Subject: Robot arm for our forging lines

Hello,

We build forging lines and sell them through dealers to small forges. Loading the press is still done with tongs, in heat and scale, and few people want that job. We need a six-axis robot arm with a gripper that takes hot round billets from the conveyor, gives them a half turn and lays them in the die. We expect to sell 300 a year.

The arm must carry 16 kg at the tool flange, gripper included, with the load's centre up to 150 mm in front of the flange and 50 mm to the side. Its reach is 1,600 mm from the vertical axis to the wrist centre. It should swing through at least 300° on its foot. The three large axes need 120°/s and the wrist axes 200°/s. A billet must land within 0.5 mm of the same place each time. Billets are 50 to 60 mm across and weigh up to 2.5 kg. None may drop if the air fails.

It stands on a concrete pad (C25) 700 mm square. Arm, gripper and any base plate may weigh 250 kg together, and must go in on one crane hook. The tool flange is ISO 9409-1-50-4-M6, since dealers fit their own tools. The line supplies three-phase 380 V through our control cabinet, and air at 0.6 MPa on an 8 mm hose. Mean power is 2.6 kW. Expect radiant heat, falling scale and water spray. ISO 10218-1 applies.

Arm and gripper, without the cabinet, should cost us no more than 14,000 euro. We are machine builders with a small machining shop. We can spend 60,000 euro on tooling for the whole arm, and two fitters will assemble it with ordinary hand tools.

Please tell us what you propose.

Regards,
Head of product, forging lines

# The design

## What the load asks of each axis

The worst case is the arm stretched out level. I estimate 25 kg for the lower arm, 33 kg for the elbow with its motors and forearm, and 13 kg for the wrist. About the shoulder (J2) their centres lie at 0.34, 0.70 and 1.40 m, and the 16 kg load at 1.69 m:

9.81 × (25 × 0.34 + 33 × 0.70 + 13 × 1.40 + 16 × 1.69) ≈ 750 N m.

| Axis | Motor, rated | Ratio | Rated at the joint | Needed to hold |
|---|---|---|---|---|
| J1 | 7.16 N m | 119.9 | 490 N m | none; swings about 117 kg m² |
| J2 | 9.55 N m | 121 | 784 N m | 750 N m |
| J3 | 3.18 N m | 121 | 308 N m | 257 N m |
| J4 | 1.27 N m | 60.3 | 61 N m | 41 N m |
| J5 | 1.27 N m | 80 | 63 N m | 41 N m |
| J6 | 0.64 N m | 50 | 16 N m | 8 N m |

The ratings allow 80% efficiency, or take the reducer's own limit where that is lower. At 490 N m, J1 reaches 150°/s in about 0.6 s.

## Keeping weight and heat away from the wrist

Links of 160, 680, 130 and 750 mm give 160 + 680 + √(130² + 750²) = 1,601 mm of reach.

| Choice | Taken | Alternative | Why it loses |
|---|---|---|---|
| J3 drive | on the elbow axis | motor in the turret, with a parallel link | saves 12 kg × 9.81 × 0.68 m = 80 N m, which J2 bears on these estimates; adds a rod and pivots in falling scale |
| Lower arm | on one side of the shoulder | fork round it | the J2 reducer's bearings take 2,156 N m, twice J1's peak torque of 1,029 N m |
| J5 and J6 motors | behind the elbow | in the wrist | adds about 26 N m to J2, which has 34 to spare, and puts encoders some 400 mm from a hot billet |
| J1 motor | beside the axis | on the axis | it would close the way for the cables |

J2 has no balancer. The masses are estimates, so the parts must be weighed; past 784 N m, J2 needs a balancer or a larger reducer.

## A clear way up through the turning base

The J1 motor drives a hollow reducer of 32.54 to 1 through gears of 19 and 70 teeth, module 2.5. Seven lines rise through a 41 mm opening and fill about 37% of it. They lie in a loose turn in the pedestal, so that J1's twist is spread over their length.

Backlash in these gears lies ahead of the reducer. At 0.35 mm on the 87.5 mm pitch radius it moves the wrist by 0.35 / 87.5 / 32.54 × 1,600 = 0.2 mm. The motor's and reducer's seats are therefore bored from one datum.

## Three shafts in one forearm

The J4, J5 and J6 drives run inside one another: a 32 mm tube, a 22 mm tube and a 12 mm shaft. J4 has a spur pair and a hollow reducer at the front of the forearm. J5 and J6 turn outward through bevel gears, and a belt outside each cheek takes them to the J5 axis. The J5 reducer lies there, and a second bevel pair leads to that of J6; both are strain wave units. Rolling J4 turns the J5 and J6 inputs, and bending J5 turns that of J6; the controller corrects for both.

## Holding a hot billet without air

Two 32 mm pistons close with 0.8 × 0.6 × 2 × π/4 × (32² − 14²) = 624 N, or 312 N a jaw. I estimate 185 N at each tip after guide friction. In a 120° serrated vee, with friction 0.4, that holds 2 × 185 × 0.4 / cos 30° = 171 N along the billet. A 2.5 kg billet at 2.7 g pulls 66 N. Pilot check valves trap the air if supply fails. A stainless sheet slows heat between each finger and its aluminium bracket.

## Stops that give way before the castings

ISO 10218-1 calls for limits on the main axes. J1 to J3 have steel posts with polyurethane sleeves. J1 at full speed carries ½ × 117 × 2.62² ≈ 400 J. The post's 20 mm neck folds at about 20³ / 6 × 355 = 473 N m, absorbs the rest and is replaced. At most 33 kN reaches the castings' lugs, which stresses them to two thirds of yield or less.

## What 300 a year and 60,000 euro allow

Eight castings share the tooling money. Over five years that is 40 euro an arm, which suits sand patterns and rules out a set of dies. The cost aim also gives J4 and J5 the same motor, and makes the forearm from bar and extruded tube, with no pattern.

| Pieces | Material | Process and what it asks |
|---|---|---|
| Pedestal, turret | ductile iron | sand cast; draft, 3 mm of stock on machined faces |
| Lower arm, elbow, wrist, hand, covers | A356 | sand cast, machined; openings for cores |
| Forearm bell, tube, flare, cap | 6061-T6 | turned; round shapes |
| Motor plate, bridge, slide | 6061-T6 | milled from plate or block |
| Gears | 16MnCr5 | hobbed, case-hardened, bores ground |
| Shafts, cartridges, eccentrics, tool flange | C45 | turned; seal tracks hardened and ground |
| Floor plate, well lid, connector plate | S235 | laser-cut, drilled |
| Motor box | DC01 | laser-cut, bent |
| Fingers and tips; heat barriers | 420; 304 stainless | laser-cut, tips milled |

Iron stays near J1, where its weight costs little torque. The lower arm is aluminium, 108 × 90 mm at its waist with 8 mm walls. J2's peak of 1,646 N m would stress that section to about 20 MPa. The core holes, side loads and fatigue are still to be worked out. Twelve M10 screws on a 110 mm circle hold it by friction: 12 × 30 kN × 0.12 × 0.055 m ≈ 2,400 N m.

Motors, reducers, bearings, seals, belts, bevel gears, valves and the gripper's cylinder unit are bought.

## Cables that let the hood come off

Two plugs of different sizes at the pedestal carry power and signals, so they can't be swapped. A 36 mm conduit climbs the outside of the lower arm to the elbow. Every line that leaves the motor box passes its fixed tray, so the hood lifts off bare.

## Building and servicing it

Turret, J1 reducer and pedestal are joined first, then bolted to the floor plate. The shoulder drive, lower arm and elbow follow. Wrist and forearm are built on the bench and bolted on whole. The upper motors, their box and the gripper come last. Each gear room has a grease inlet and an outlet. Paired holes on each axis find its zero again.

## Check against the brief

| Target | Verdict |
|---|---|
| 16 kg, 150 mm ahead, 50 mm aside | to be tested; on estimated masses J2 holds 750 N m of its 784, only 4% in hand until the parts are weighed |
| 1,600 mm reach | met: 1,601 mm |
| 300° swing | met: 340° |
| 120 and 200°/s | met: 145 and 225°/s on the slowest axes |
| 0.5 mm repeatability | to be tested; J1 gears account for up to 0.25 mm at the billet, and the reducers' lost motion must be added |
| Billets 50 to 60 mm, 2.5 kg | size met (45 to 70 mm); grip to be tested |
| Hold without air | to be tested; if the trapped air leaks away before the billet is set down, the jaws need a spring or lock |
| Half turn | J6 has ±180° with the gripper on; hose loop to be tested |
| 250 kg | met: 221 kg |
| One hook | met: an M12 eye bolt on the elbow is rated for 340 kg |
| 700 mm pad | size met: plate 550 mm square; plugs reach 297 mm from the centre. Each anchor bears 20 kN in C25, against 1,900 N m / 0.645 m ≈ 3 kN at J2's peak, before the robot's own weight helps to hold it down; the buyer has still to confirm that the pad is deep enough for 125 mm holes |
| Tool flange | met: four M6 on a 50 mm circle, 31.5 mm bore, 6 mm pin |
| 380 V and air supply | met: drives for 3 × 380 V, inlet for the 8 mm hose, grip reckoned at 0.6 MPa |
| 2.6 kW mean | to be tested; the light outer arm serves it |
| Heat, scale, water | to be tested; motors sit back, joints are sealed |
| ISO 10218-1 | to be tested; stops and a brake on every motor serve it |
| 14,000 euro | not costed; shared motors and a forearm without patterns serve it |
| 60,000 euro tooling | not costed; sand patterns serve it |
| Two fitters | to be tested; bench-built groups serve it |

Weak spots still open:

- **J2 ramp.** Stretched out with full load, J2 must take 0.4 s to reach full speed. Arm and load then put about 890 + 650 = 1,540 N m on the J1 bearing, which is rated for 1,764; J2's full peak torque would exceed that rating. The controller must keep to this ramp, and the bearing's load in an emergency stop has yet to be calculated.
- **Air loop.** The gripper's hanging tubes limit J4 to ±90°, J5 to −20° to 110° and J6 to ±180°. The bare arm has its full ranges.
- **Hot tips.** I expect 200 to 330 °C there, so their screws have ceramic thread lock; how much preload they lose at that heat must be worked out. They would also burn a fitter who reaches in soon after a stop, so a hot-surface sign for the gate must be packed with each arm, and the manual must call for gloves rated for that heat until the tips have cooled. The model below has neither yet, and no arm may be released to a forge without both.

design.py (build123d, millimetres) builds the pieces and their assembly, and ends with product, the parts list, where each made piece names the folder of its shop programs. Its other words: bodies: what moves as one, the first standing still; joins: how the copies of a body hold; joints: a tree, each at 0 in the pose drawn; couples: gears, screws, belts and cables; cables: drawn only; order: each copy with the way it comes from, and how far; show: about six seconds of the product at work; stands: false if it is held, hung or bolted down; mounted: what a wall, door or bench holds; part_of: the larger machine; digs: goes into the ground; yearly: how many are made in a year; spec: the ratings, loads, sizes and flows of such a product; drives: what moves each axis; tools: tool points with their payload; tolerances: datums, sizes and fits that matter, by piece. Part 1 of 6:

FILE: design.py
"""Six-axis robot arm for forging lines: 16 kg payload, 1600 mm reach, with a two-finger air gripper.

Each link has a frame of its own: x forward, y to the robot's left, z up, with the origin on its joint.
"""
import math
from bisect import bisect
from functools import cache
from itertools import accumulate
from typing import NamedTuple

from build123d import *


# ---------------------------------------------------------------- kinds of sizes


class Holes(NamedTuple):
    """Round cuts along an axis, entered at top. kind: drill, tap, ream, spot (flat floor), mill (circled), seat (a fit, with a lead-in),
    cup (it ends in the drill's point), flute (open outward from z), groove (for an O-ring of that bore), cast (in the pattern)."""
    axis: str
    top: float
    bottom: float
    at: list
    d: float
    kind: str = "drill"


class Pocket(NamedTuple):
    """A milled face or recess from top down to bottom, between two corners, with corner radius r."""
    axis: str
    top: float
    bottom: float
    low: tuple
    high: tuple
    r: float = 0


class Servo(NamedTuple):
    side: float
    length: float
    flange: float
    pilot: float
    pilot_l: float
    circle: float
    screw: float
    shaft: float
    reach: float
    key: float


class Cycloidal(NamedTuple):
    flange: float
    thick: float
    spigot: float
    depth: float
    carrier: float
    case_circle: float
    case_screw: float
    output_circle: float
    output_screws: int


class Gear(NamedTuple):
    module: float
    teeth: int
    low: float
    high: float


class Key(NamedTuple):
    wide: float
    high: float
    long: float
    seat: float


def ring(d, n, start=0, centre=(0, 0)):
    """n places on a bolt circle."""
    turns = [math.radians(start + 360 * k / n) for k in range(n)]
    return [(centre[0] + d / 2 * math.cos(t), centre[1] + d / 2 * math.sin(t)) for t in turns]


def corners(u, v, centre=(0, 0)):
    return [(centre[0] + i * u / 2, centre[1] + j * v / 2) for i, j in ((1, 1), (-1, 1), (-1, -1), (1, -1))]


def clock(r, angle, centre=(0, 0)):
    """The (x, z) of a place that lies so many degrees forward of straight up."""
    return centre[0] + r * math.sin(math.radians(angle)), centre[1] + r * math.cos(math.radians(angle))


# ---------------------------------------------------------------- axes and pose
PLATE_T = 20
SHOULDER_X, SHOULDER_Z = 160, PLATE_T + 412
ARM_L, RISE, FOREARM_L, FLANGE_X = 680, 130, 750, 95
BASE_FRONT = 270  # the base faces -y
POSE = {"J1": -37.5, "J2": 8.5, "J3": 7, "J4": 0, "J5": -18, "J6": 0}
LIMITS = {"J1": (-170, 170), "J2": (-90, 150), "J3": (-165, 75), "J4": (-180, 180), "J5": (-125, 125), "J6": (-360, 360)}

# ---------------------------------------------------------------- shop standards
CENTRE = [(0, 0)]
PITCH = {3: 0.5, 4: 0.7, 5: 0.8, 6: 1, 8: 1.25, 10: 1.5, 12: 1.75, 16: 2, 25: 1.5, 36: 1.5}
CLEAR = {3: 3.4, 4: 4.5, 5: 5.5, 6: 6.6, 8: 9, 10: 11, 12: 13.5, 16: 18}
CAP_HEAD = {3: (5.5, 2.5), 4: (7, 3), 5: (8.5, 4), 6: (10, 5), 8: (13, 6), 10: (16, 8)}  # ISO 4762: head, key
KEYWAY = {3: 1.4, 4: 1.8, 5: 2.3, 6: 2.8, 8: 3.3}  # DIN 6885-1: width and depth in the hub
PINION_KEY, CROSS_KEY, SLIDING_KEY = Key(3, 3, 10, 1.8), Key(4, 4, 10, 2.5), Key(5, 5, 12, 3)
J4_KEY, J5_KEY = Key(8, 5, 18, 2), Key(6, 4, 10, 2)  # the low form of DIN 6885-3 leaves the tubes' walls closed, and fits the standard keyways of their hubs
KEYWAY_W = {10: PINION_KEY.wide, 12: CROSS_KEY.wide, 14: 5, 20: J5_KEY.wide}  # DIN 6885-1, by the bore of a bought hub
STOCK, DRAFT, LEAD_IN, EDGE, BACKLASH = 3, 1.5, 0.8, 0.5, 0.12
BREAK = 0.3  # by which the cut edges of castings and of the hood are broken
SLIP, WIDE_SLIP, RING_SLIP = 0.04, 0.15, 0.02  # play of pilots, of wide ones that centre no gear, and of outer rings that slide in
SLEEVE_FIT, POST_FIT, CUP_FIT, RING_FIT = 0.08, 0.06, 0.04, 0.01  # interference of the cable sleeve, the stop posts, the needle bearing and ball bearing rings
CORD, GROOVE_W, GROOVE_D = 2, 2.7, 1.5  # O-rings
PORT_L, WAY_D = 12, 6  # thread of a grease port, and the drilled way behind it
PIN_PLAY = 0.03  # of a dowel in the piece that comes off
ZERO_PIN, WRIST_ZERO_PIN = 6, 4  # at its zero, each axis has two reamed holes in line for a pin, or side by side for a gauge (J1, J4, J6)


def grease_port(axis, face, room, at):
    """The thread of a plug, and the way from it to the room behind."""
    return Holes(axis, face, face + math.copysign(PORT_L, room - face), [at], 8, "tap"), Holes(axis, face, room, [at], WAY_D)


def key_seat(d, z, key):
    """The seat of a parallel key on the +x side of a shaft."""
    return Pocket("X", d / 2, d / 2 - key.seat, (-key.wide / 2, z - key.long / 2), (key.wide / 2, z + key.long / 2), key.wide / 2)


def motor_seat(axis, face, bottom, at, motor):
    """The recess in which the motor's flange squeezes an O-ring round its plain pilot, and the seat of that pilot."""
    floor = face + math.copysign(GROOVE_D, bottom - face)
    return Holes(axis, face, floor, at, motor.pilot + 2 * CORD + 1, "mill"), Holes(axis, floor, bottom, at, motor.pilot + SLIP, "seat")


# ---------------------------------------------------------------- bought drives
J1_MOTOR = J2_MOTOR = Servo(130, 250, 12, 110, 6, 145, 8, 22, 55, 6)
J3_MOTOR = Servo(100, 205, 10, 95, 5, 115, 8, 19, 45, 6)
WRIST_MOTOR = Servo(60, 165, 7, 50, 3, 70, 5, 14, 30, 5)
J6_MOTOR = WRIST_MOTOR._replace(length=135)
POWER_PLUG, SIGNAL_PLUG = (26, 78, 48), (20, 40, 36)  # thread, height to the elbow, tail
J2_UNIT = Cycloidal(189, 24, 160, 24, 140, 174, 8, 110, 12)
J3_UNIT = Cycloidal(159, 22, 131, 22, 118, 145, 6, 86, 8)
CASE_Y, OUTPUT_Y = -50, -103  # where the case and the carrier of both are bolted
CARRIER_RING = 56  # bore of the O-ring in the face of both carriers, inside their screws
J1_CASE_D, J1_CASE_Z, J1_CARRIER_D, J1_SPIGOT_D = 222, 224, 170, 182
J1_RATIO, J2_RATIO, J3_RATIO, J4_RATIO, J5_RATIO, J6_RATIO = 32.54, 121, 121, 34, 80, 50  # of the reducers alone
J1_WHEEL, J1_PINION = Gear(2.5, 70, 281, 297), Gear(2.5, 19, 279, 299)
J4_WHEEL, J4_PINION = Gear(1.5, 55, 4, 16), Gear(1.5, 31, 3, 17)  # the pinion passes through the seat of its motor
MITRE_M, MITRE_Z, MITRE_FRONT, MITRE_BACK = 1.5, 20, 10, 26.5  # faces counted from the apex
BELT_PITCH, BELT_W, PULLEY_Z, PULLEY_W, PULLEY_MID = 5, 9, 24, 14.5, 8  # HTD 5M
B6900, B6901, B6902, B6904, B6804, B6806, B6807 = (10, 22, 6), (12, 24, 6), (15, 28, 7), (20, 37, 9), (20, 32, 7), (30, 42, 7), (35, 47, 7)
NEEDLE, DOWEL, FOOT_DOWEL = (12, 16, 14), (6, 16), (10, 24)
J1_SEAL, J4_SEAL, J5_SEAL, CROSS_SEAL = (50, 72, 8), (40, 52, 7), (22, 28, 4), (12, 22, 7)

# ---------------------------------------------------------------- floor plate and pedestal
PLATE_W, PLATE_R = 550, 15
ANCHORS, ANCHOR_HEAD = corners(456, 456), 26.9  # one stud, and three countersunk M12 that lie flush
STUD_HIGH, ANCHOR_DEPTH = 45, 125  # above the plate, and in the foundation
STUD_HOLE = Holes("Z", PLATE_T, 0, ANCHORS[:1], CLEAR[16])
ANCHOR_HOLES = Holes("Z", PLATE_T, 0, ANCHORS[1:], CLEAR[12])
FOOT_TAPS = Holes("Z", PLATE_T, 0, corners(262, 262), 16, "tap")
PLATE_PINS = Holes("Z", PLATE_T, 0, [(131, -95), (-131, -95)], FOOT_DOWEL[0], "ream")
FOOT_W, FOOT_R, FOOT_Z = 316, 32, 41
CONE_LOW, CONE_HIGH, CONE_WALL, DECK_Z, DECK_UNDER = 296, 232, 11, 222, 192
CARRIER_Z, TURRET_Z = 214, 270
BOX_W, BOX_Y, BOX_Z = 192, 182, 202
WINDOW_W, WINDOW_LOW, WINDOW_HIGH = 146, 32, 175
# An overrun at full speed (J1 400 J, J2 270 J, J3 90 J) squeezes the buffer and then folds the post's soft neck, at 470 to 650 N m (J3: 345 to 475). The post is then changed.
# That takes at most 24 kN on the lugs of J1 and J3 and 33 kN on those of J2, which stresses each to two thirds of its yield or less.
POST_D, POST_IN, BUFFER_D = 24, 40, 32
STOP, J3_STOP = (20, 44), (18, 36)  # diameter and height of the neck; that of J3 passes the motor box
J1_STOP_R = 156
SLEEVE_BORE, SLEEVE_FLANGE, SLEEVE_RING, SLEEVE_LOW, SLEEVE_TOP = 44, 76, 64, DECK_UNDER - 3, 316
FOOT_FACE = Pocket("Z", PLATE_T - STOCK - 1, PLATE_T, (-165, -165), (165, 195))
FOOT_HOLES = Holes("Z", PLATE_T, FOOT_Z + 1, FOOT_TAPS.at, CLEAR[16])
FOOT_SPOTS = Holes("Z", FOOT_Z + 8, FOOT_Z - 1, FOOT_TAPS.at, 34, "spot")
FOOT_PIN = Holes("Z", PLATE_T, PLATE_T + 12, PLATE_PINS.at[:1], FOOT_DOWEL[0] + PIN_PLAY, "ream")
FOOT_SLOT = Pocket("Z", PLATE_T, FOOT_PIN.bottom, *corners(FOOT_PIN.d + 4, FOOT_PIN.d, PLATE_PINS.at[1])[2::-2], FOOT_PIN.d / 2)  # the second dowel only clocks the foot
FOOT_DRAIN = Pocket("Z", PLATE_T - 1, PLATE_T + 3, (-6, 125), (6, 200), 6)
PEDESTAL_ZERO = Holes("Y", -125, -112, [(0, 198)], ZERO_PIN, "ream")
CARRIER_SPOTS = Holes("Z", DECK_UNDER - 3, DECK_UNDER + 2, ring(140, 8, 22.5), 20, "spot")
CARRIER_HOLES = Holes("Z", CARRIER_Z, DECK_UNDER, CARRIER_SPOTS.at, CLEAR[10])
DECK_FACE = Pocket("Z", DECK_Z + STOCK + 1, DECK_Z, (-120, -120), (120, 180))
CARRIER_SEAT = Holes("Z", DECK_Z, CARRIER_Z, CENTRE, J1_CARRIER_D + WIDE_SLIP, "seat")
SLEEVE_RECESS = Holes("Z", CARRIER_Z, CARRIER_Z - 6, CENTRE, SLEEVE_FLANGE + 2, "mill")
SLEEVE_SEAT = Holes("Z", CARRIER_Z - 6, DECK_UNDER - 1, CENTRE, 56, "seat")
J1_POST_HOLE = Holes("Z", DECK_Z, DECK_Z - POST_IN, [(0, J1_STOP_R)], POST_D, "ream")
DRAIN_AT, DRAIN_Z, DRAIN_D, DRAIN_RING = (-27, 42), 203, 8, 10  # fresh grease drives the old down through the J1 reducer and out under its carrier
DRAIN_RECESS = Holes("Z", CARRIER_Z, CARRIER_Z - GROOVE_D, [DRAIN_AT], DRAIN_RING + 2 * CORD + 0.5, "spot")
DRAIN_HOLE = Holes("Z", DRAIN_RECESS.bottom, DRAIN_Z - DRAIN_D / 2, [DRAIN_AT], DRAIN_D, "spot")
J1_DRAIN, J1_DRAIN_WAY = grease_port("X", -106, DRAIN_AT[0], (DRAIN_AT[1], DRAIN_Z))
DRAIN_SPOT = Holes("X", J1_DRAIN.top - 12, J1_DRAIN.top, J1_DRAIN.at, 16, "spot")
KEY_NOTCHES = Holes("Z", DECK_Z, 140, [(122, 0), (-122, 0)], 24, "cast")
BOX_FACE = Pocket("Y", BOX_Y + 6, BOX_Y, (-105, PLATE_T - 5), (105, DECK_Z + 5))
EARTH_BOSS = Pocket("Y", BOX_Y - 11, BOX_Y - 36, (-82, 116), (-54, 136), 9)  # cast on the side of the window
EARTH_FACE = Pocket("Y", BOX_Y, EARTH_BOSS.top - STOCK, (-WINDOW_W / 2 - 1, 110), (-48, 142), 6)  # masked from the paint
PEDESTAL_EARTH = Holes("Y", EARTH_FACE.bottom, EARTH_FACE.bottom - 10, [(-64, 126)], 4, "tap")
PANEL_W, PANEL_H, PANEL_T, PANEL_Z = 178, 172, 5, 110
PANEL_TAPS = Holes("Y", BOX_Y, BOX_Y - 10, corners(164, 156, (0, PANEL_Z)), 5, "tap")
POWER_INSERT, SIGNAL_INSERT, INSERT_W, INSERT_DEPTH = 84, 64, 34, 14  # heavy-duty sizes 16B and 10B, so that neither plug enters the other's socket
SOCKETS, SOCKET_W, SOCKET_T = {POWER_INSERT: (0, 46), SIGNAL_INSERT: (22, -18)}, 43, 5  # on the connector plate, with room for the levers to swing open
LEVER_W, LEVER_T, LEVER_IN, PEG_D, PIVOT_Z, PEG_Z = 57, 5, 10, 5, 13, 35  # size B housings: width over the levers; their pivots and the hood's pegs lie so far from the insert's ends
SOCKET_SCREWS = {insert: (insert + 19, 32) for insert in SOCKETS}
SOCKET_TAPS = Holes("Z", PANEL_T, 0, [p for insert, at in SOCKETS.items() for p in corners(*SOCKET_SCREWS[insert], at)], 4, "tap")
SOCKET_WINDOWS = [corners(insert + 2, INSERT_W + 2, at) for insert, at in SOCKETS.items()]
AIR_INLET = Holes("Z", PANEL_T, 0, [(-62, -8)], 14.5)
BOARD_W, BOARD_H, BOARD_T, BOARD_AT, STANDOFF_L = 124, 40, 1.6, (0, -56), 10
BOARD_PLUG, CELL_AT = (0, 12), (-26, -9.5)
CELL_PEGS = Holes("Z", BOARD_T, 0, [(CELL_AT[0] + 2.75, CELL_AT[1] + 6), (CELL_AT[0] + 49.25, CELL_AT[1] - 6)], 2.6)  # of the AA holder
BOARD_HOLES = Holes("Z", BOARD_T, 0, corners(116, 32), 3.2)
STANDOFF_HOLES = Holes("Z", PANEL_T, 0, corners(116, 32, BOARD_AT), 4.2, "ream")
PANEL_EARTH = Holes("Z", 0, PANEL_T, [(0, 14)], 4, "tap")  # its seat is masked from the paint
TONGUE_AT, TONGUE_HOLES = (-36, -13), [(0, 14), (0, 30)]
TONGUE_TAPS = Holes("Z", 0, PANEL_T, [(TONGUE_AT[0] + x, TONGUE_AT[1] + y) for x, y in TONGUE_HOLES], 4, "tap")
TONGUE_W, TONGUE_H, TONGUE_L, TONGUE_T, TONGUE_NECK = 24, 38, 108, 2, 12  # the harness bracket
TIE_W, TIE_T, TIE_AT, TIE_NOTCH, HARNESS_D = 4.8, 1.3, 97, 6, 40

# ---------------------------------------------------------------- turret
DISC_D, DISC_RIM, DISC_TOP, CHAMBER_D, CHAMBER_TOP = 238, 302, 316, 186, 301
J1_MOTOR_Y = J1_WHEEL.module * (J1_WHEEL.teeth + J1_PINION.teeth) / 2
J1_MOTOR_Z, HUMP_W, HUMP_Y, WELL_D = 372, 146, (-52, 178), 62
SHOULDER = (SHOULDER_X, SHOULDER_Z)
BARREL_D, BARREL_Y, J2_MOTOR_Y = 202, 24, 42
J1_LUG_Z, J1_LUG_IN, J1_LUG_W, J1_LUG_ROOT, LUG_Y = 250, 138, 18, 32, -74  # the J1 lug is wider above the post; the lugs of J2 and J3 end at that y
LUG_ROUND, LUG_PAST = 1.5, 3  # the lugs' ends are rounded, and reach so far past the mould's parting
J1_FINGER_Z, J1_FINGER_R = 236, (175, 187)  # the lug's end passes outside the post, and comes as low as the keel that the casting is held by
J2_STOP_R, J2_LUGS = 116, (LIMITS["J2"][0] - 17.5, LIMITS["J2"][1] + 17.5)
TURRET_FACE = Pocket("Z", TURRET_Z - 10, TURRET_Z, (-130, -135), (130, 195), 10)
J1_RING = 186  # bore of the O-ring on the reducer's flange
J1_RING_RECESS = Holes("Z", TURRET_Z, TURRET_Z + GROOVE_D, CENTRE, J1_RING + 2 * CORD + 0.2, "mill")
J1_CASE_SEAT = Holes("Z", J1_RING_RECESS.bottom, TURRET_Z + 14, CENTRE, J1_SPIGOT_D + SLIP, "seat")
J1_CASE_TAPS = Holes("Z", TURRET_Z, TURRET_Z + 17, ring(204, 8, 22.5), 8, "tap")
SEAL_SPOT = Holes("Z", CHAMBER_TOP - 1, CHAMBER_TOP + 1, CENTRE, 84, "mill")
SEAL_SEAT = Holes("Z", CHAMBER_TOP + 1, CHAMBER_TOP + 1 + J1_SEAL[2], CENTRE, J1_SEAL[1], "seat")
J1_MOTOR_FACE = Pocket("Z", J1_MOTOR_Z + 10, J1_MOTOR_Z, (-84, J1_MOTOR_Y - 66.25), (75, 195), 10)
J1_MOTOR_RECESS, J1_MOTOR_SEAT = motor_seat("Z", J1_MOTOR_Z, J1_MOTOR_Z - 9, [(0, J1_MOTOR_Y)], J1_MOTOR)
J1_MOTOR_TAPS = Holes("Z", J1_MOTOR_Z, J1_MOTOR_Z - 16, ring(J1_MOTOR.circle, 4, 45, (0, J1_MOTOR_Y)), 8, "tap")
J2_CASE_FACE = Holes("Y", CASE_Y - STOCK - 1, CASE_Y, [SHOULDER], BARREL_D + 2, "mill")
J2_CASE_SEAT = Holes("Y", CASE_Y, CASE_Y + J2_UNIT.depth + 2, [SHOULDER], J2_UNIT.spigot + SLIP, "seat")
J2_CASE_TAPS = Holes("Y", CASE_Y, CASE_Y + 19, ring(J2_UNIT.case_circle, 16, 0, SHOULDER), 8, "tap")
J2_MOTOR_FACE = Holes("Y", J2_MOTOR_Y + STOCK + 1, J2_MOTOR_Y, [SHOULDER], 184, "mill")
J2_MOTOR_RECESS, J2_MOTOR_SEAT = motor_seat("Y", J2_MOTOR_Y, J2_MOTOR_Y - 29, [SHOULDER], J2_MOTOR)
J2_MOTOR_TAPS = Holes("Y", J2_MOTOR_Y, J2_MOTOR_Y - 16, ring(J2_MOTOR.circle, 4, 45, SHOULDER), 8, "tap")
ZERO_NOTCH = Pocket("Z", SHOULDER_Z + 130, SHOULDER_Z + 107, (SHOULDER_X - 30, -34), (SHOULDER_X + 30, 8), 10)
CONDUIT_THREAD, CONDUIT_BORE, CONDUIT_SPOT = 36, 30, 50
CONDUIT_SEAL, CONDUIT_START, FITTING_L = (32, 6, 20), 22, 44  # each fitting's nut squeezes a seal (diameter, from, to) on the cables, which takes their pull and twist
LANES = [(15, -3, 6), (11, 5, -5.5), (6, -5, -8)]  # power, signals and air: diameter, and place in conduit and seal
TURRET_GLAND_SPOT = Holes("Y", HUMP_Y[0] - 2, HUMP_Y[0] + 2, [(0, 348)], CONDUIT_SPOT, "spot")
TURRET_GLAND_TAP = Holes("Y", HUMP_Y[0] + 2, -22, TURRET_GLAND_SPOT.at, CONDUIT_THREAD, "tap")
J1_GREASE, J1_GREASE_WAY = grease_port("Y", HUMP_Y[1] - 2, J1_MOTOR_Y + 36, (0, 330))
J1_VENT = Holes("Z", 310, CHAMBER_TOP - 1, [(-42, -73)], 8, "tap")  # opened while J1 is greased
J2_GREASE, J2_GREASE_WAY = grease_port("Z", ZERO_NOTCH.bottom, SHOULDER_Z + 60, (SHOULDER_X, -13))
LID_D, LID_T, LID_Z = 86, 6, 376  # closes the cable well, on liquid gasket
LID_FACE = Holes("Z", SHOULDER_Z - 2, LID_Z, CENTRE, LID_D + 6, "mill")  # cut down past the idle end of the rear J2 lug
J1_DATUM = Holes("Z", LID_Z, LID_Z - 8, CENTRE, WELL_D + STOCK, "mill")  # bored with the motor's seat; the reducer's seat is centred on it, which holds the gears' centres
LID_TAPS = Holes("Z", LID_Z, LID_Z - 8, ring(74, 4, 45), 4, "tap")
LID_HOLES = Holes("Z", LID_Z + LID_T, LID_Z, LID_TAPS.at, CLEAR[4])
LID_GLANDS = Holes("Z", LID_Z + LID_T, LID_Z, [(-17.5, 0), (17.5, 0)], 25, "tap")
GLAND_LEADS, GLAND_H = [(4, 9), (-5, 6)], 28  # y and diameter of a motor's two leads in its gland
TURRET_J1_ZERO = Holes("X", J1_FINGER_R[1], J1_FINGER_R[1] - 9, [(0, J1_FINGER_Z + 9)], ZERO_PIN, "ream")
TURRET_J2_ZERO = Holes("Y", CASE_Y + 1, ZERO_NOTCH.low[1], [clock(J2_STOP_R, 0, SHOULDER)], ZERO_PIN, "ream")  # in line with the hole in the stop post

# ---------------------------------------------------------------- lower arm
ARM_IN, ARM_MID, ARM_OUT, ARM_WALL, HUB_Y, HUB_FLOOR = -118, -163, -208, 8, -98, -127
LOW_HUB_R, HIGH_HUB_R, ARM_DRAFT = 102, 82, 2.5
ARM_ROWS = [(z, -back, front, ARM_OUT + slim, ARM_IN, 7, ARM_MID) for z, back, front, slim in (
    (-LOW_HUB_R, LOW_HUB_R, LOW_HUB_R, 12), (30, 98, 98, 2), (110, 78, 82, 0), (220, 58, 66, 0), (370, 51, 57, 0),
    (520, 54, 56, 3), (600, 68, 68, 6), (655, 79, 79, 8), (ARM_L + HIGH_HUB_R, HIGH_HUB_R, HIGH_HUB_R, 8))]
ARM_ROOM_N = 3.6  # rounder than the skin: the four corners run thick from hub to hub, and feed the walls from the risers
ARM_ROOM = [(z, -back, front, ARM_OUT + ARM_WALL + slim, ARM_IN - ARM_WALL, ARM_ROOM_N, ARM_MID) for z, back, front, slim in (
    (93, 73, 76, 1), (150, 61, 66, 0), (220, 50, 58, 0), (370, 43, 49, 0), (520, 46, 48, 3), (607, 60, 60, 7))]
ARM_EYE, ARM_EYE_D, ARM_CORE_HOLES = 530, 40, (190, 370, 530)
HUBS = [(0, 0), (0, ARM_L)]
HUB_FACES = [Holes("Y", HUB_Y + STOCK + 1, HUB_Y, [hub], 2 * r, "mill") for hub, r in zip(HUBS, (LOW_HUB_R, HIGH_HUB_R))]
HUB_SEATS = [Holes("Y", HUB_Y, OUTPUT_Y, [hub], unit.carrier + WIDE_SLIP, "seat") for hub, unit in zip(HUBS, (J2_UNIT, J3_UNIT))]
J2_HUB_HOLES = Holes("Y", HUB_FLOOR, HUB_Y, ring(J2_UNIT.output_circle, J2_UNIT.output_screws, 15), CLEAR[10])
J3_HUB_HOLES = Holes("Y", HUB_FLOOR, HUB_Y, ring(J3_UNIT.output_circle, J3_UNIT.output_screws, 22.5, HUBS[1]), CLEAR[10])
HUB_SPOTS = Holes("Y", HUB_FLOOR - 4, HUB_FLOOR, J2_HUB_HOLES.at + J3_HUB_HOLES.at + HUBS, 22, "spot")
HUB_GREASE = Holes("Y", HUB_FLOOR, HUB_FLOOR + 12, HUBS, 8, "tap")  # outlets of the reducers' grease
HUB_CUPS = Holes("Y", HUB_Y, HUB_GREASE.bottom + 2, HUBS, 18, "cup")
J3_STOP_R = 106
ARM_POSTS = [(0, J2_STOP_R), (0, ARM_L - J3_STOP_R)]
LOBE_W, LOBES = 48, [(60, ARM_POSTS[0][1] + 24), (ARM_POSTS[1][1] - 22, 640)]  # each pad runs out under its post, from z to z
POST_SPOTS = Holes("Y", HUB_Y + STOCK + 1, HUB_Y, ARM_POSTS, LOBE_W + 30, "mill")
POST_HOLES = Holes("Y", HUB_Y, HUB_Y - POST_IN, ARM_POSTS, POST_D, "ream")
HOLDER_SPOTS = Holes("Y", ARM_OUT - 8, ARM_OUT - 3, [(3, 260), (3, 460)], 34, "spot")
HOLDER_TAPS = Holes("Y", ARM_OUT - 3, ARM_OUT + 14, HOLDER_SPOTS.at, 6, "tap")
CONDUIT_D, HOLDER_H = 36, 40
HOLDER_BOSS_H = 6  # as cast

# ---------------------------------------------------------------- elbow, motor plate, bridge and box
ELBOW_D, ELBOW_Y, J3_MOTOR_Y = 160, 22, 40
FORE_AXIS = [(0, RISE)]
CASE_BACK, CASE_FRONT, CASE_TOP, BELL_X, BELL_D = -10, 62, 264, 84, 164
CASE_FAR, CASE_NEAR, CASE_BULGE = -66, 102, 118
J4_MOTOR_Y = J4_WHEEL.module * (J4_WHEEL.teeth + J4_PINION.teeth) / 2
GEAR_FLOOR, BELL_SPIGOT, J3_ROOM_D = 19, 104, 108
J3_CASE_FACE = Holes("Y", CASE_Y - 22, CASE_Y, CENTRE, ELBOW_D + 4, "mill")
J3_CASE_SEAT = Holes("Y", CASE_Y, CASE_Y + J3_UNIT.depth + 2, CENTRE, J3_UNIT.spigot + SLIP, "seat")
J3_CASE_TAPS = Holes("Y", CASE_Y, CASE_Y + 16, ring(J3_UNIT.case_circle, 16), 6, "tap")
J3_MOTOR_FACE = Pocket("Y", J3_MOTOR_Y + STOCK + 1, J3_MOTOR_Y, (-60, -60), (60, 58), 10)
J3_MOTOR_RECESS, J3_MOTOR_SEAT = motor_seat("Y", J3_MOTOR_Y, J3_MOTOR_Y - 29, CENTRE, J3_MOTOR)
J3_MOTOR_TAPS = Holes("Y", J3_MOTOR_Y, J3_MOTOR_Y - 17, ring(J3_MOTOR.circle, 4, 45), 8, "tap")
BACK_FACE = Pocket("X", CASE_BACK - 10, CASE_BACK, (-110, 78), (135, 280), 10)  # liquid gasket seals the motor plate to it
CABLE_ROOM = Pocket("X", CASE_BACK - 9, CASE_FRONT - 14, (CASE_FAR + 18, 196), (CASE_NEAR - 13, 245), 12)  # cored
J3_LUG_LOW, J3_LUG_HIGH, J3_LUG_ROOT = -12, 33, 16  # z of the front lug's faces, and the y that its root reaches
GEAR_ROOMS = [Holes("X", CASE_BACK, GEAR_FLOOR, [at], d, "mill") for at, d in (((0, RISE), 89), ((J4_MOTOR_Y, RISE), 58))]
J4_BEARING_SEAT = Holes("X", GEAR_FLOOR, GEAR_FLOOR + 1 + B6806[2], FORE_AXIS, B6806[1] + RING_SLIP, "seat")
J4_SHAFT_HOLE = Holes("X", J4_BEARING_SEAT.bottom, 40, FORE_AXIS, 38, "mill")
PLATE_TAPS = Holes("X", CASE_BACK, CASE_BACK + 16, [(-38, 92), (38, 91), (105, 95), (105, 165), (-38, 178), (84, 182), (-50, 120)], 6, "tap")
PLATE_DOWELS = Holes("X", CASE_BACK, CASE_BACK + 9, [(-16, 182), (62, 182)], DOWEL[0], "ream")
BELL_FACE = Holes("X", BELL_X + 8, BELL_X, FORE_AXIS, BELL_D + 8, "mill")
BELL_SEAT = Holes("X", BELL_X, BELL_X - 7, FORE_AXIS, BELL_SPIGOT, "seat")
BELL_CIRCLE = 128
BELL_TAPS = Holes("X", BELL_X, BELL_X - 20, ring(BELL_CIRCLE, 6, 0, FORE_AXIS[0]), 8, "tap")
ELBOW_GLAND_SPOT = Holes("Y", CASE_FAR - 2, CASE_FAR + 1, [(24, 222)], CONDUIT_SPOT, "spot")
ELBOW_GLAND_TAP = Holes("Y", CASE_FAR + 1, CASE_FAR + 20, ELBOW_GLAND_SPOT.at, CONDUIT_THREAD, "tap")
VALVE_FACE = Pocket("Z", CASE_TOP + 8, CASE_TOP, (-25, 0), (75, 120), 10)
VALVE_TAPS = Holes("Z", CASE_TOP, CASE_TOP - 10, [(26, 28), (26, 68)], 4, "tap")
VALVE_W, VALVE_H, VALVE_Y = 34, 30, (8, 128)
# With J2 and J3 at zero and braked, the robot hangs within 5 degrees of upright from one eye bolt DIN 580 M12 (340 kg), with or without its floor plate. A plug then takes its place.
EYE_SPOT = Holes("Z", CASE_TOP + 6, CASE_TOP + 2, [(26, -24)], 34, "mill")
EYE_TAP = Holes("Z", EYE_SPOT.bottom, CABLE_ROOM.high[1] - 1, EYE_SPOT.at, 12, "tap")
J3_GREASE, J3_GREASE_WAY = grease_port("X", 2 - ELBOW_D / 2, -50, (-13, 0))
J4_GREASE, J4_GREASE_WAY = grease_port("Y", CASE_BULGE - 2, J4_MOTOR_Y + 27, (8, RISE))
J4_VENT, J4_VENT_WAY = grease_port("Y", CASE_FAR + 10, -40, (8, RISE + 8))
ELBOW_ZERO = Holes("Y", CASE_Y + 2, LUG_PAST + 1, [(0, -J3_STOP_R)], ZERO_PIN, "ream")  # in line with the hole in the stop post

MOTOR_PLATE_X = CASE_BACK - 12
PLATE_LOW, PLATE_HIGH, PLATE_CORNER = (-58, 81), (142, 252), 2  # y, z
REAR_BELT_C = 75
J5_MOTOR_X, J6_MOTOR_X, BRIDGE_W = -54, -86, 66
J5_MOTOR_AT = (0, RISE + REAR_BELT_C)
PLATE_HOLES = Holes("X", MOTOR_PLATE_X, CASE_BACK, PLATE_TAPS.at, CLEAR[6])
PLATE_SPOTS = Holes("X", MOTOR_PLATE_X, MOTOR_PLATE_X + 6.5, PLATE_TAPS.at, 11, "spot")
PLATE_DOWEL_HOLES = Holes("X", MOTOR_PLATE_X, CASE_BACK, PLATE_DOWELS.at, DOWEL[0] + PIN_PLAY, "ream")
J4_MOTOR_SEAT = Holes("X", MOTOR_PLATE_X, CASE_BACK, [(J4_MOTOR_Y, RISE)], WRIST_MOTOR.pilot + SLIP, "seat")
J4_MOTOR_GROOVE = Holes("X", MOTOR_PLATE_X, MOTOR_PLATE_X + GROOVE_D, J4_MOTOR_SEAT.at, WRIST_MOTOR.pilot + 3, "groove")
J5_REAR_SHOULDER = MOTOR_PLATE_X + B6804[2]
J5_BEARING_SEAT = Holes("X", MOTOR_PLATE_X, J5_REAR_SHOULDER + 1, FORE_AXIS, B6804[1] + RING_SLIP, "seat")  # the ring floats as the forearm warms
J5_SEAL_SEAT = Holes("X", J5_BEARING_SEAT.bottom, CASE_BACK, FORE_AXIS, J5_SEAL[1], "seat")
J4_MOTOR_TAPS, J6_MOTOR_TAPS = (Holes("X", MOTOR_PLATE_X, CASE_BACK, ring(WRIST_MOTOR.circle, 4, 45, at), 5, "tap") for at in ((J4_MOTOR_Y, RISE), FORE_AXIS[0]))
SLIDE_TAPS = Holes("X", MOTOR_PLATE_X, CASE_BACK, corners(74, 34, (0, 207)), 5, "tap")
BRIDGE_DOWELS = Holes("X", MOTOR_PLATE_X, CASE_BACK, [(-14, 101), (14, 101)], DOWEL[0], "ream")
CABLE_WINDOW = Holes("X", MOTOR_PLATE_X, CASE_BACK, [(70, 220)], 44, "mill")  # lined with a bush
JUNCTION_LOW, JUNCTION_HIGH, JUNCTION_X = (98, 196), (134, 246), MOTOR_PLATE_X - 26  # y, z
JUNCTION_FEET, SIGNAL_DROP = [(104, 190), (128, 190)], 82  # the signals have a screened block of their own, so far below that of the power
JUNCTION_TAPS = Holes("X", MOTOR_PLATE_X, MOTOR_PLATE_X + 7.5, [(y, z - drop) for drop in (0, SIGNAL_DROP) for y, z in JUNCTION_FEET], 4, "tap")
PLATE_EARTH = JUNCTION_TAPS._replace(bottom=MOTOR_PLATE_X + 8, at=[(128, 174)])  # its seat is masked from the paint
HOOD_X = MOTOR_PLATE_X + 6
HOOD_TOP_TAPS = Holes("Z", PLATE_HIGH[1], PLATE_HIGH[1] - 8, [(HOOD_X, -10), (HOOD_X, 115)], 4, "tap")
TRAY_TAPS = Holes("Y", PLATE_HIGH[0], PLATE_HIGH[0] - 8, [(HOOD_X, 115), (HOOD_X, 220)], 4, "tap")
HOOD_FAR_TAPS = Holes("Y", PLATE_LOW[0], PLATE_LOW[0] + 8, [(HOOD_X, 140), (HOOD_X, 220)], 4, "tap")
BRIDGE_LOW, BRIDGE_HIGH, BELT_ROOF = 95, 163, MOTOR_PLATE_X - 17
BELT_WAY = Pocket("X", MOTOR_PLATE_X, BELT_ROOF, (-29, RISE + 6), (29, BRIDGE_HIGH + 10), 8)
BRIDGE_J6_SEAT = Holes("X", J6_MOTOR_X, MOTOR_PLATE_X, FORE_AXIS, J6_MOTOR.pilot + SLIP, "seat")
BRIDGE_HOLES = Holes("X", J6_MOTOR_X, MOTOR_PLATE_X, J6_MOTOR_TAPS.at, CLEAR[5])
BRIDGE_DOWEL_HOLES = Holes("X", MOTOR_PLATE_X, MOTOR_PLATE_X - 9, BRIDGE_DOWELS.at, DOWEL[0] + PIN_PLAY, "ream")
SLIDE_W, SLIDE_H, SLIDE_FOOT, SLIDE_TRAVEL = 88, 64, MOTOR_PLATE_X - 10, (6, 2)  # the J5 motor slides down to take its belt, and up to tighten it
SLIDE_LOW, SLIDE_HIGH = ((s * SLIDE_W / 2, J5_MOTOR_AT[1] + s * SLIDE_H / 2) for s in (-1, 1))
SLIDE_CHANNEL = Pocket("X", MOTOR_PLATE_X, BELT_ROOF, (-22.5, SLIDE_LOW[1] - 10), (22.5, SLIDE_HIGH[1] + 10), 8)
SLIDE_STEPS = [Pocket("X", J5_MOTOR_X, SLIDE_FOOT, (y, SLIDE_LOW[1] - 10), (y + 22, SLIDE_HIGH[1] + 10), 8) for y in (-53, 31)]
SLIDE_SLOTS = [Pocket("X", SLIDE_FOOT, MOTOR_PLATE_X, (y - CLEAR[5] / 2, z - SLIDE_TRAVEL[1] - CLEAR[5] / 2), (y + CLEAR[5] / 2, z + SLIDE_TRAVEL[0] + CLEAR[5] / 2), CLEAR[5] / 2)
               for y, z in SLIDE_TAPS.at]
J5_MOTOR_SEAT = Holes("X", J5_MOTOR_X, BELT_ROOF, [J5_MOTOR_AT], WRIST_MOTOR.pilot + SLIP, "seat")
J5_MOTOR_TAPS = Holes("X", J5_MOTOR_X, J5_MOTOR_X + 10.5, ring(WRIST_MOTOR.circle, 4, 45, J5_MOTOR_AT), 5, "tap")
# The tray (floor and left wall) stays on the motor plate with every line that leaves the box. The hood (top, right and back wall) comes off bare.
# Their laps and corner notches are sealed with liquid gasket.
SHEET, BEND_R, HOOD_BACK, TRAY_LIP = 1.5, 1.5, -268, 18
FOLD, SEAM, HOOD_CORNER = SHEET + BEND_R, 0.1, 24  # the back wall's corner is cut off, to pass the brake's ram
BOX_RIGHT, BOX_LEFT, HOOD_LOW, BOX_TOP = PLATE_LOW[0], PLATE_HIGH[0] + SHEET, PLATE_LOW[1] - SHEET, PLATE_HIGH[1]  # the tray's outer faces
TRAY_BACK, LIP_FRONT, HOOD_FRONT, MITRE_GAP = HOOD_BACK + SHEET, MOTOR_PLATE_X - SEAM, CASE_BACK - 0.5, 0.3
NUT_IN, NUT_HOLE, NUT_X = 10.5, 5.4, (-110, -240)  # self-clinching nuts in the tray's lips; no screw head lies in the way of the J3 stop post
TOP_NUTS = Holes("Z", BOX_TOP, BOX_TOP - SHEET, [(x, BOX_LEFT - NUT_IN) for x in NUT_X], NUT_HOLE)
FAR_NUTS = Holes("Y", BOX_RIGHT, BOX_RIGHT + SHEET, [(x, HOOD_LOW + NUT_IN) for x in NUT_X], NUT_HOLE)
BACK_NUTS = Holes("X", TRAY_BACK, TRAY_BACK + SHEET, [(40, HOOD_LOW + NUT_IN), (BOX_LEFT - NUT_IN, 190)], NUT_HOLE)
TRAY_NUTS = [TOP_NUTS, FAR_NUTS, BACK_NUTS]
REGULATOR_AT = (-236, 122)  # x, z
REGULATOR_HOLES = [(REGULATOR_AT[0] + dx, REGULATOR_AT[1] + 30) for dx in (-14, 14)]
AIR_HOLE, AIR_HOLE_D = (-248, 122), 18  # x, y in the floor
LEAD_HOLE, LEAD_HOLE_D = (-76, 120), 30  # x, y in the floor; the plugs of the J3 leads pass it
J3_LEADS = [(-4.5, 7), (4.5, 5)]  # x and diameter of the leads in that grommet
SIDE_HOLE, SIDE_HOLE_D, SIDE_LEADS = (-205, 205), 18, [(3, 4), (-3, 4)]  # x, z in the left wall, for the leads of valve and jaw switches
BOX_EARTH = (-112, 126)  # x, y in the floor; its seat is masked from the powder

# ---------------------------------------------------------------- turned pieces: (diameter, place along the axis), outside and inside
TUBE_D, TUBE_X, TUBE_END, TUBE_SPIGOT, TUBE_CIRCLE = 90, 204, 402, 66, 77
AIR_D, AIR_TIE_X, AIR_TIE_TURN = 6, 365, -60  # the tubes lie so many degrees to the right of the forearm's underside
BULGE_D, J4_X, CAP_SEAT, CAP_END = 130, 468, 487, 508
J4_BODY_D, J4_FLANGE_D, J4_FLANGE_T, J4_CIRCLE, J4_CARRIER_D, J4_CARRIER = 90, 115, 9, 102, 76, (438, 492)
SLEEVE = ([(SLEEVE_SEAT.d + SLEEVE_FIT, SLEEVE_LOW), (SLEEVE_SEAT.d + SLEEVE_FIT, CARRIER_Z - 6), (SLEEVE_FLANGE, CARRIER_Z - 6), (SLEEVE_FLANGE, CARRIER_Z - GROOVE_D),
           (SLEEVE_RING, CARRIER_Z - GROOVE_D), (SLEEVE_RING, CARRIER_Z - 0.3), (J1_SEAL[0], CARRIER_Z - 0.3), (J1_SEAL[0], SLEEVE_TOP - 5), (J1_SEAL[0] - 3, SLEEVE_TOP)],
          [(SLEEVE_BORE, SLEEVE_LOW), (SLEEVE_BORE, SLEEVE_TOP)])
LINER_D, LINER_END, BARB_D, BARB_L = SLEEVE_BORE + SLEEVE_FIT, SLEEVE_TOP - 28, SLEEVE_BORE + 0.6, 3  # as a liner is pressed home, its barb springs into a groove of the sleeve
BARB_BACK, BARB_GROOVE_D, BARB_GROOVE_W, BARB_PLAY = LINER_END + BARB_L, SLEEVE_BORE + 1, 4, 0.3
BARB_GROOVE_IN = SLEEVE_TOP - BARB_BACK - BARB_PLAY
BARB_GROOVES = [(mouth + way * BARB_GROOVE_IN, mouth + way * (BARB_GROOVE_IN + BARB_GROOVE_W)) for mouth, way in ((SLEEVE_TOP, -1), (SLEEVE_LOW, 1))]
LINER = ([(SLEEVE_BORE - 0.6, LINER_END), (BARB_D, BARB_BACK - 1), (BARB_D, BARB_BACK), (LINER_D, BARB_BACK), (LINER_D, SLEEVE_TOP), (WELL_D - 4, SLEEVE_TOP), (WELL_D - 4, SLEEVE_TOP + 4)],
         [(41, LINER_END), (41, SLEEVE_TOP - 1), (43, SLEEVE_TOP + 2), (49, SLEEVE_TOP + 4)])  # one in each end keeps the cables off the sleeve's rims; the upper one roofs the seal
POST, J3_POST = (([(POST_D + POST_FIT, 1 - POST_IN), (POST_D + POST_FIT, 0), (POST_D + 5, 0), (POST_D + 5, 4), (neck, 4), (neck, high)], []) for neck, high in (STOP, J3_STOP))
POST_ZERO, J3_POST_ZERO = (Holes("Z", high, high - 8, CENTRE, ZERO_PIN, "ream") for _, high in (STOP, J3_STOP))
BUFFER, J3_BUFFER = (([(BUFFER_D, 4), (BUFFER_D, high)], [(neck - 0.3, 4), (neck - 0.3, high)]) for neck, high in (STOP, J3_STOP))
J1_PILOT_D, J1_WEB = 62, 289
J1_WHEEL_BLANK = ([(180, J1_WHEEL.low), (180, J1_WHEEL.high)],
                  [(J1_PILOT_D + SLIP, J1_WHEEL.low), (J1_PILOT_D + SLIP, J1_WEB), (150, J1_WEB), (150, J1_WHEEL.high)])
J1_WHEEL_HOLES = Holes("Z", J1_WEB, J1_WHEEL.low, ring(73, 6), CLEAR[5])
J1_SHAFT_END, J1_PINION_WEB, J1_PINION_TOP = J1_MOTOR_Z - J1_MOTOR.reach, 309, 363  # a screw draws the web against the end of the motor's shaft
J1_PINION_BLANK = ([(52.5, J1_PINION.low), (52.5, J1_PINION.high), (40, J1_PINION.high), (40, J1_PINION_TOP)],
                   [(29, J1_PINION.low), (29, J1_PINION_WEB), (18, J1_PINION_WEB), (18, J1_SHAFT_END),
                    (J1_MOTOR.shaft + 0.01, J1_SHAFT_END), (J1_MOTOR.shaft + 0.01, J1_PINION_TOP)])
J4_PINION_BLANK = ([(28, -8), (28, J4_PINION.low), (49.5, J4_PINION.low), (49.5, J4_PINION.high)],
                   [(WRIST_MOTOR.shaft + 0.02, -8), (WRIST_MOTOR.shaft + 0.02, J4_PINION.high)])
J4_WHEEL_BLANK = ([(44, -8), (44, J4_WHEEL.low), (85.5, J4_WHEEL.low), (85.5, J4_WHEEL.high), (35.2, J4_WHEEL.high), (35.2, GEAR_FLOOR + 1)],
                  [(30.03, -8), (30.03, GEAR_FLOOR + 1)])
BELL = ([(BELL_SPIGOT - WIDE_SLIP, BELL_X - 5), (BELL_SPIGOT - WIDE_SLIP, BELL_X), (BELL_D, BELL_X), (BELL_D - 4, 108), (TUBE_D + 3, TUBE_X), (TUBE_SPIGOT, TUBE_X), (TUBE_SPIGOT, TUBE_X + 5)],
        [(96, BELL_X - 5), (96, 170), (92, 186), (50, 186), (50, TUBE_X + 5)])
BELL_HOLES = Holes("Z", 112, BELL_X, ring(BELL_CIRCLE, 6, 90), CLEAR[8])
BELL_FLUTES = Holes("Z", 182, 112, BELL_HOLES.at, 16, "flute")
BELL_TUBE_HOLES = Holes("Z", 186, TUBE_X, ring(TUBE_CIRCLE, 8), CLEAR[6])
TUBE = ([(TUBE_D, TUBE_X), (TUBE_D, TUBE_END)],
        [(TUBE_SPIGOT + SLIP, TUBE_X), (TUBE_SPIGOT + SLIP, TUBE_X + 7), (64, TUBE_X + 7), (64, TUBE_END - 7), (TUBE_SPIGOT + SLIP, TUBE_END - 7), (TUBE_SPIGOT + SLIP, TUBE_END)])
TUBE_TAPS = [Holes("Z", x, x + way * 16, BELL_TUBE_HOLES.at, 6, "tap") for x, way in ((TUBE_X, 1), (TUBE_END, -1))]
FLARE_FLOOR = 420
FLARE = ([(TUBE_SPIGOT, TUBE_END - 5), (TUBE_SPIGOT, TUBE_END), (TUBE_D + 2, TUBE_END), (BULGE_D, 452), (BULGE_D, J4_X)],
         [(44, TUBE_END - 5), (44, FLARE_FLOOR - J4_SEAL[2]), (J4_SEAL[1], FLARE_FLOOR - J4_SEAL[2]), (J4_SEAL[1], FLARE_FLOOR),
          (J4_BODY_D + SLIP, FLARE_FLOOR), (J4_BODY_D + SLIP, J4_X)])
FLARE_GREASE = Holes("X", 53, 44, [(0, 430)], 8, "tap")  # inlet of the J4 reducer
FLARE_TUBE_HOLES = Holes("Z", FLARE_FLOOR, TUBE_END, BELL_TUBE_HOLES.at, CLEAR[6])  # the screws' heads lie in the J4 grease, and are set on liquid gasket
FLARE_FLUTES = Holes("Z", TUBE_END + 2, 443, ring(J4_CIRCLE, 12, 15), 8, "flute")
FLARE_HOLES = Holes("Z", FLARE_FLUTES.bottom, J4_X, FLARE_FLUTES.at, CLEAR[4])
CAP = ([(BULGE_D, J4_X + 0.5), (BULGE_D, CAP_END - 6), (BULGE_D - 12, CAP_END)],
       [(J4_FLANGE_D + 1, J4_X + 0.5), (J4_FLANGE_D + 1, J4_X + J4_FLANGE_T), (J4_BODY_D + 0.1, J4_X + J4_FLANGE_T), (J4_BODY_D + 0.1, CAP_SEAT),
        (J4_BODY_D + 2, CAP_SEAT), (J4_BODY_D + 2, CAP_END)])
CAP_TAPS = Holes("Z", J4_X + J4_FLANGE_T, J4_X + J4_FLANGE_T + 13, FLARE_FLUTES.at, 4, "tap")

CAP_ZERO = Holes("X", BULGE_D / 2, BULGE_D / 2 - 8, [(0, 496)], WRIST_ZERO_PIN, "ream")

# ---------------------------------------------------------------- wrist and hand
WRIST_BACK, WRIST_SEAT = J4_CARRIER[1] - 3 - FOREARM_L, J4_CARRIER[1] - FOREARM_L
WRIST_R, SIDE_Y, COVER_Y, FORK_Y, FORK_END = 60, 50, 74, 39.5, -82
J5_CROSS_X, J6_CROSS_X, PINION_BEARING_X = -150, -110, -195
WRIST_ROWS = [(x, -w, w, -h, h, n, 0) for x, w, h, n in (
    (WRIST_BACK - STOCK, 43, 43, 2), (-242, 43.5, 43.5, 2), (-222, 47, 47, 2.1), (-200, 58, 52, 3), (-175, 72, 56, 5),
    (-120, COVER_Y, 55.5, 6), (-66, COVER_Y, 54.5, 6), (-26, COVER_Y, 58, 6), (WRIST_R + 1, COVER_Y, WRIST_R + 1, 6))]
WRIST_ROOM = (-184, -91, 62, 92)  # from, to, wide, high
WRIST_SIDES = [Pocket("Y", s * (SIDE_Y + 8), s * SIDE_Y, (-225, -65), (65, 65)) for s in (1, -1)]
WRIST_BACK_FACE = Pocket("X", WRIST_BACK - STOCK - 1, WRIST_BACK, (-48, -48), (48, 48))
WRIST_BACK_SEAT = Holes("X", WRIST_BACK, WRIST_SEAT, CENTRE, J4_CARRIER_D + SLIP, "seat")
J4_OUTPUT_CIRCLE = 57
WRIST_BACK_TAPS = Holes("X", WRIST_SEAT, WRIST_SEAT + 19, ring(J4_OUTPUT_CIRCLE, 6), 6, "tap")
WRIST_BACK_GROOVE = Holes("X", WRIST_SEAT, WRIST_SEAT + GROOVE_D, CENTRE, 67, "groove")  # its O-ring seals the J4 carrier's face, outside the screws
WRIST_DOWEL = Holes("X", WRIST_SEAT, WRIST_SEAT + 9, [(0, J4_OUTPUT_CIRCLE / 2)], DOWEL[0], "ream")
PINION_SEAT = Holes("X", WRIST_SEAT, PINION_BEARING_X, CENTRE, B6904[1] + RING_SLIP, "seat")
PINION_HOLE = Holes("X", PINION_BEARING_X, WRIST_ROOM[0] + 2, CENTRE, 34, "mill")
CARTRIDGE_D, CARTRIDGE_FLANGE, CARTRIDGE_CIRCLE, CARTRIDGE_TOP = 35, 60, 52, 54
J5_BODY_D, J5_FLANGE_D, J5_OUTPUT_D, J5_OUTPUT_Y = 82, 102, 74, 21
NEAR_CARTRIDGE_SEAT = Holes("Y", SIDE_Y, 28, [(J5_CROSS_X, 0)], CARTRIDGE_D + SLIP, "seat")
FAR_CARTRIDGE_SEATS = Holes("Y", -SIDE_Y, -28, [(J6_CROSS_X, 0), (0, 0)], CARTRIDGE_D + SLIP, "seat")
NEAR_CARTRIDGE_TAPS = Holes("Y", SIDE_Y, SIDE_Y - 10, ring(CARTRIDGE_CIRCLE, 4, 0, (J5_CROSS_X, 0)), 4, "tap")
FAR_CARTRIDGE_TAPS = Holes("Y", -SIDE_Y, 11 - SIDE_Y, [p for at in FAR_CARTRIDGE_SEATS.at for p in ring(CARTRIDGE_CIRCLE, 4, 0, at)], 4, "tap")
J5_SEAT = Holes("Y", SIDE_Y, FORK_Y - 1, CENTRE, J5_BODY_D + SLIP, "seat")
J5_TAPS = Holes("Y", SIDE_Y, SIDE_Y - 11, ring(93, 8), 4, "tap")
J5_OUTPUT_CIRCLE = 64
KEY_HOLES = Holes("Y", -SIDE_Y, 1 - FORK_Y, ring(J5_OUTPUT_CIRCLE, 6, -POSE["J5"])[1:], 9.5)  # for the key that bolts the hand on
NEAR_COVER_TAPS = Holes("Y", SIDE_Y, SIDE_Y - 11, [(-63, 6), (-121, 39), (-105, 9), (-113, -5), (-131, -35)], 4, "tap")
FAR_COVER_TAPS = Holes("Y", -SIDE_Y, 11 - SIDE_Y, [(-58, 0), (-121, 39), (-158, 14), (-158, -14), (-121, -39)], 4, "tap")
IDLER_X, IDLER_SAG, IDLER_THROW, BELT_BACK = -62, 5.5, 3.5, 20.25  # each idler presses its belt in by the sag; turning its eccentric sets the tension
IDLER_Z, IDLER_Y = BELT_BACK - IDLER_SAG + B6902[1] / 2, CARTRIDGE_TOP + PULLEY_MID - B6902[2] / 2
IDLER_TAPS = [Holes("Y", s * SIDE_Y, s * FORK_Y, [(IDLER_X - IDLER_THROW, -s * IDLER_Z)], 4, "tap") for s in (1, -1)]
WRIST_GREASE, WRIST_VENT = (Holes("Z", s * 54, s * (WRIST_ROOM[3] / 2 - 3), [(x, 0)], 8, "tap") for s, x in ((1, -104), (-1, -160)))
J4_OUTLET_X = -220  # the J4 reducer's grease leaves on its far side, through the holes and the groove of the bearing spacer
J4_OUTLET, J4_OUTLET_WAY = grease_port("Z", -44, 1.5 - PINION_SEAT.d / 2, (J4_OUTLET_X, 0))
WRIST_J4_ZERO = Holes("Z", -45, -36, [(-236, 0)], WRIST_ZERO_PIN, "ream")
WRIST_J5_ZERO = Holes("Y", -SIDE_Y, 1 - FORK_Y, [(0, 47)], WRIST_ZERO_PIN, "ream")
END_SPOT = Holes("X", FORK_END + 2, FORK_END - 1, CENTRE, 44, "spot")  # the bearing that locates the J6 shaft lies in the floor of the fork; its cap is set on liquid gasket
END_SEAT = Holes("X", END_SPOT.bottom, FORK_END - B6900[2], CENTRE, B6900[1] + RING_SLIP, "mill")
END_HOLE = Holes("X", END_SEAT.bottom, WRIST_ROOM[1] - 1, CENTRE, 19)
END_TAPS = Holes("X", END_SPOT.bottom, WRIST_ROOM[1], ring(33, 4, 45), 4, "tap")
END_CAP = ([(42, END_SPOT.bottom), (42, FORK_END + 8)],
           [(B6900[1] + WIDE_SLIP, END_SPOT.bottom), (B6900[1] + WIDE_SLIP, FORK_END), (18, FORK_END), (18, FORK_END + 6), (0, FORK_END + 6), (0, FORK_END + 8)])
END_CAP_HOLES = Holes("Z", FORK_END + 8, END_SPOT.bottom, END_TAPS.at, CLEAR[4])
COVER_R, COVER_WAIST, COVER_BACK, COVER_WALL, COVER_ROUND, COVER_BOSS = 59, 52, -194, 4, 13, 12
COVER_RIM = SIDE_Y - 2
COVER_FACE = Pocket("Y", COVER_RIM - 2, SIDE_Y, (-200, -65), (65, 65))  # sealed with liquid gasket
BOSS_FLAT, RELIEF_L, RELIEF_W = 4, 24, 12  # the two bosses that the J5 belt passes closely are milled flat toward it, so far from their screws
BELT_RELIEFS = [Pocket("Y", SIDE_Y, COVER_Y - COVER_WALL - 2, *corners(RELIEF_L, RELIEF_W, (x, z + math.copysign(BOSS_FLAT + RELIEF_W / 2, z)))[2::-2], 5)
                for x, z in NEAR_COVER_TAPS.at[2:4]]
HAND_R, HAND_Y, NOSE_X, NOSE_D = 57, 37.5, 62, 88
J6_BODY_D, J6_FLANGE_D, J6_BACK, J6_FLANGE_X, J6_OUTPUT_D, J6_OUTPUT_X = 58, 75, 47, 70, 52, 82
HAND_RECESS = Holes("Y", HAND_Y + 1, J5_OUTPUT_Y + 3, CENTRE, J5_BODY_D + 3, "mill")
HAND_SEAT = Holes("Y", J5_OUTPUT_Y + 3, J5_OUTPUT_Y, CENTRE, J5_OUTPUT_D + SLIP, "seat")
HAND_SPOT = Holes("Y", -HAND_Y - 2, 0.5 - HAND_Y, CENTRE, 82, "mill")
HAND_BEARING_SEAT = Holes("Y", 0.5 - HAND_Y, 0.5 - HAND_Y + B6807[2], CENTRE, B6807[1] - RING_FIT, "seat")
HAND_ROOM = Holes("Y", HAND_BEARING_SEAT.bottom, 17.5, CENTRE, 41, "spot")
HAND_SPOTS = Holes("Y", 0.5 - HAND_Y, J5_OUTPUT_Y - 12, ring(J5_OUTPUT_CIRCLE, 6)[1:], 9.5, "spot")
HAND_HOLES = Holes("Y", HAND_SPOTS.bottom, J5_OUTPUT_Y, HAND_SPOTS.at, CLEAR[5])
NOSE_FACE = Pocket("X", NOSE_X + STOCK + 3, NOSE_X, (-42, -48), (42, 48))
J6_SEAT = Holes("X", NOSE_X, J6_BACK - GROOVE_D, CENTRE, J6_BODY_D + SLIP, "seat")  # the reducer's back squeezes an O-ring on its floor
J6_ROOM = Holes("X", J6_SEAT.bottom, 0, CENTRE, 34, "spot")
J6_TAPS = Holes("X", NOSE_X, NOSE_X - 10, ring(67, 8, 22.5), 4, "tap")
HAND_DOWEL = Holes("Y", J5_OUTPUT_Y, J5_OUTPUT_Y - 9, ring(J5_OUTPUT_CIRCLE, 1, 150), DOWEL[0], "ream")
HAND_PORTS = [grease_port("Z", s * (HAND_R - 4), s * 18, (0, -5)) for s in (1, -1)]  # inlet and outlet of the last mitre pair
HAND_J5_ZERO = Holes("Y", -HAND_Y, 8 - HAND_Y, WRIST_J5_ZERO.at, WRIST_ZERO_PIN, "ream")
HAND_J6_ZERO = Holes("Z", -NOSE_D / 2, 8 - NOSE_D / 2, [(NOSE_X - 5, 0)], WRIST_ZERO_PIN, "ream")

J4_SHAFT_END, J5_SHAFT_END, J6_SHAFT_END = 449, FOREARM_L + J5_CROSS_X - 18, FOREARM_L + FORK_END - 0.5
J4_SHAFT = ([(30, -8), (30, GEAR_FLOOR), (30 + RING_FIT, GEAR_FLOOR + 1), (30 + RING_FIT, J4_BEARING_SEAT.bottom), (32, J4_BEARING_SEAT.bottom), (32, 409), (30, 409),
             (30, J4_SHAFT_END - 3), (28, J4_SHAFT_END)], [(24, -8), (24, J4_SHAFT_END)])
J4_KEYWAY_END, J4_NOSE_RING, J4_NOSE_RING_X = 437, 29, 442  # past the keyway, an O-ring in the reducer's input seals the shaft's nose against the grease in the hollow
J4_KEY_SEATS = [key_seat(30, x, J4_KEY) for x in (6, 425)]  # the nose finds its bore before the key meets the keyway
J5_SHAFT_BACK, J6_SHAFT_BACK, J5_SHOULDER = -37, -53.5, FOREARM_L + PINION_BEARING_X - B6904[2]
NEEDLE_SEAT, CROSS_SEAT = NEEDLE[1] - CUP_FIT, B6901[1] - RING_FIT
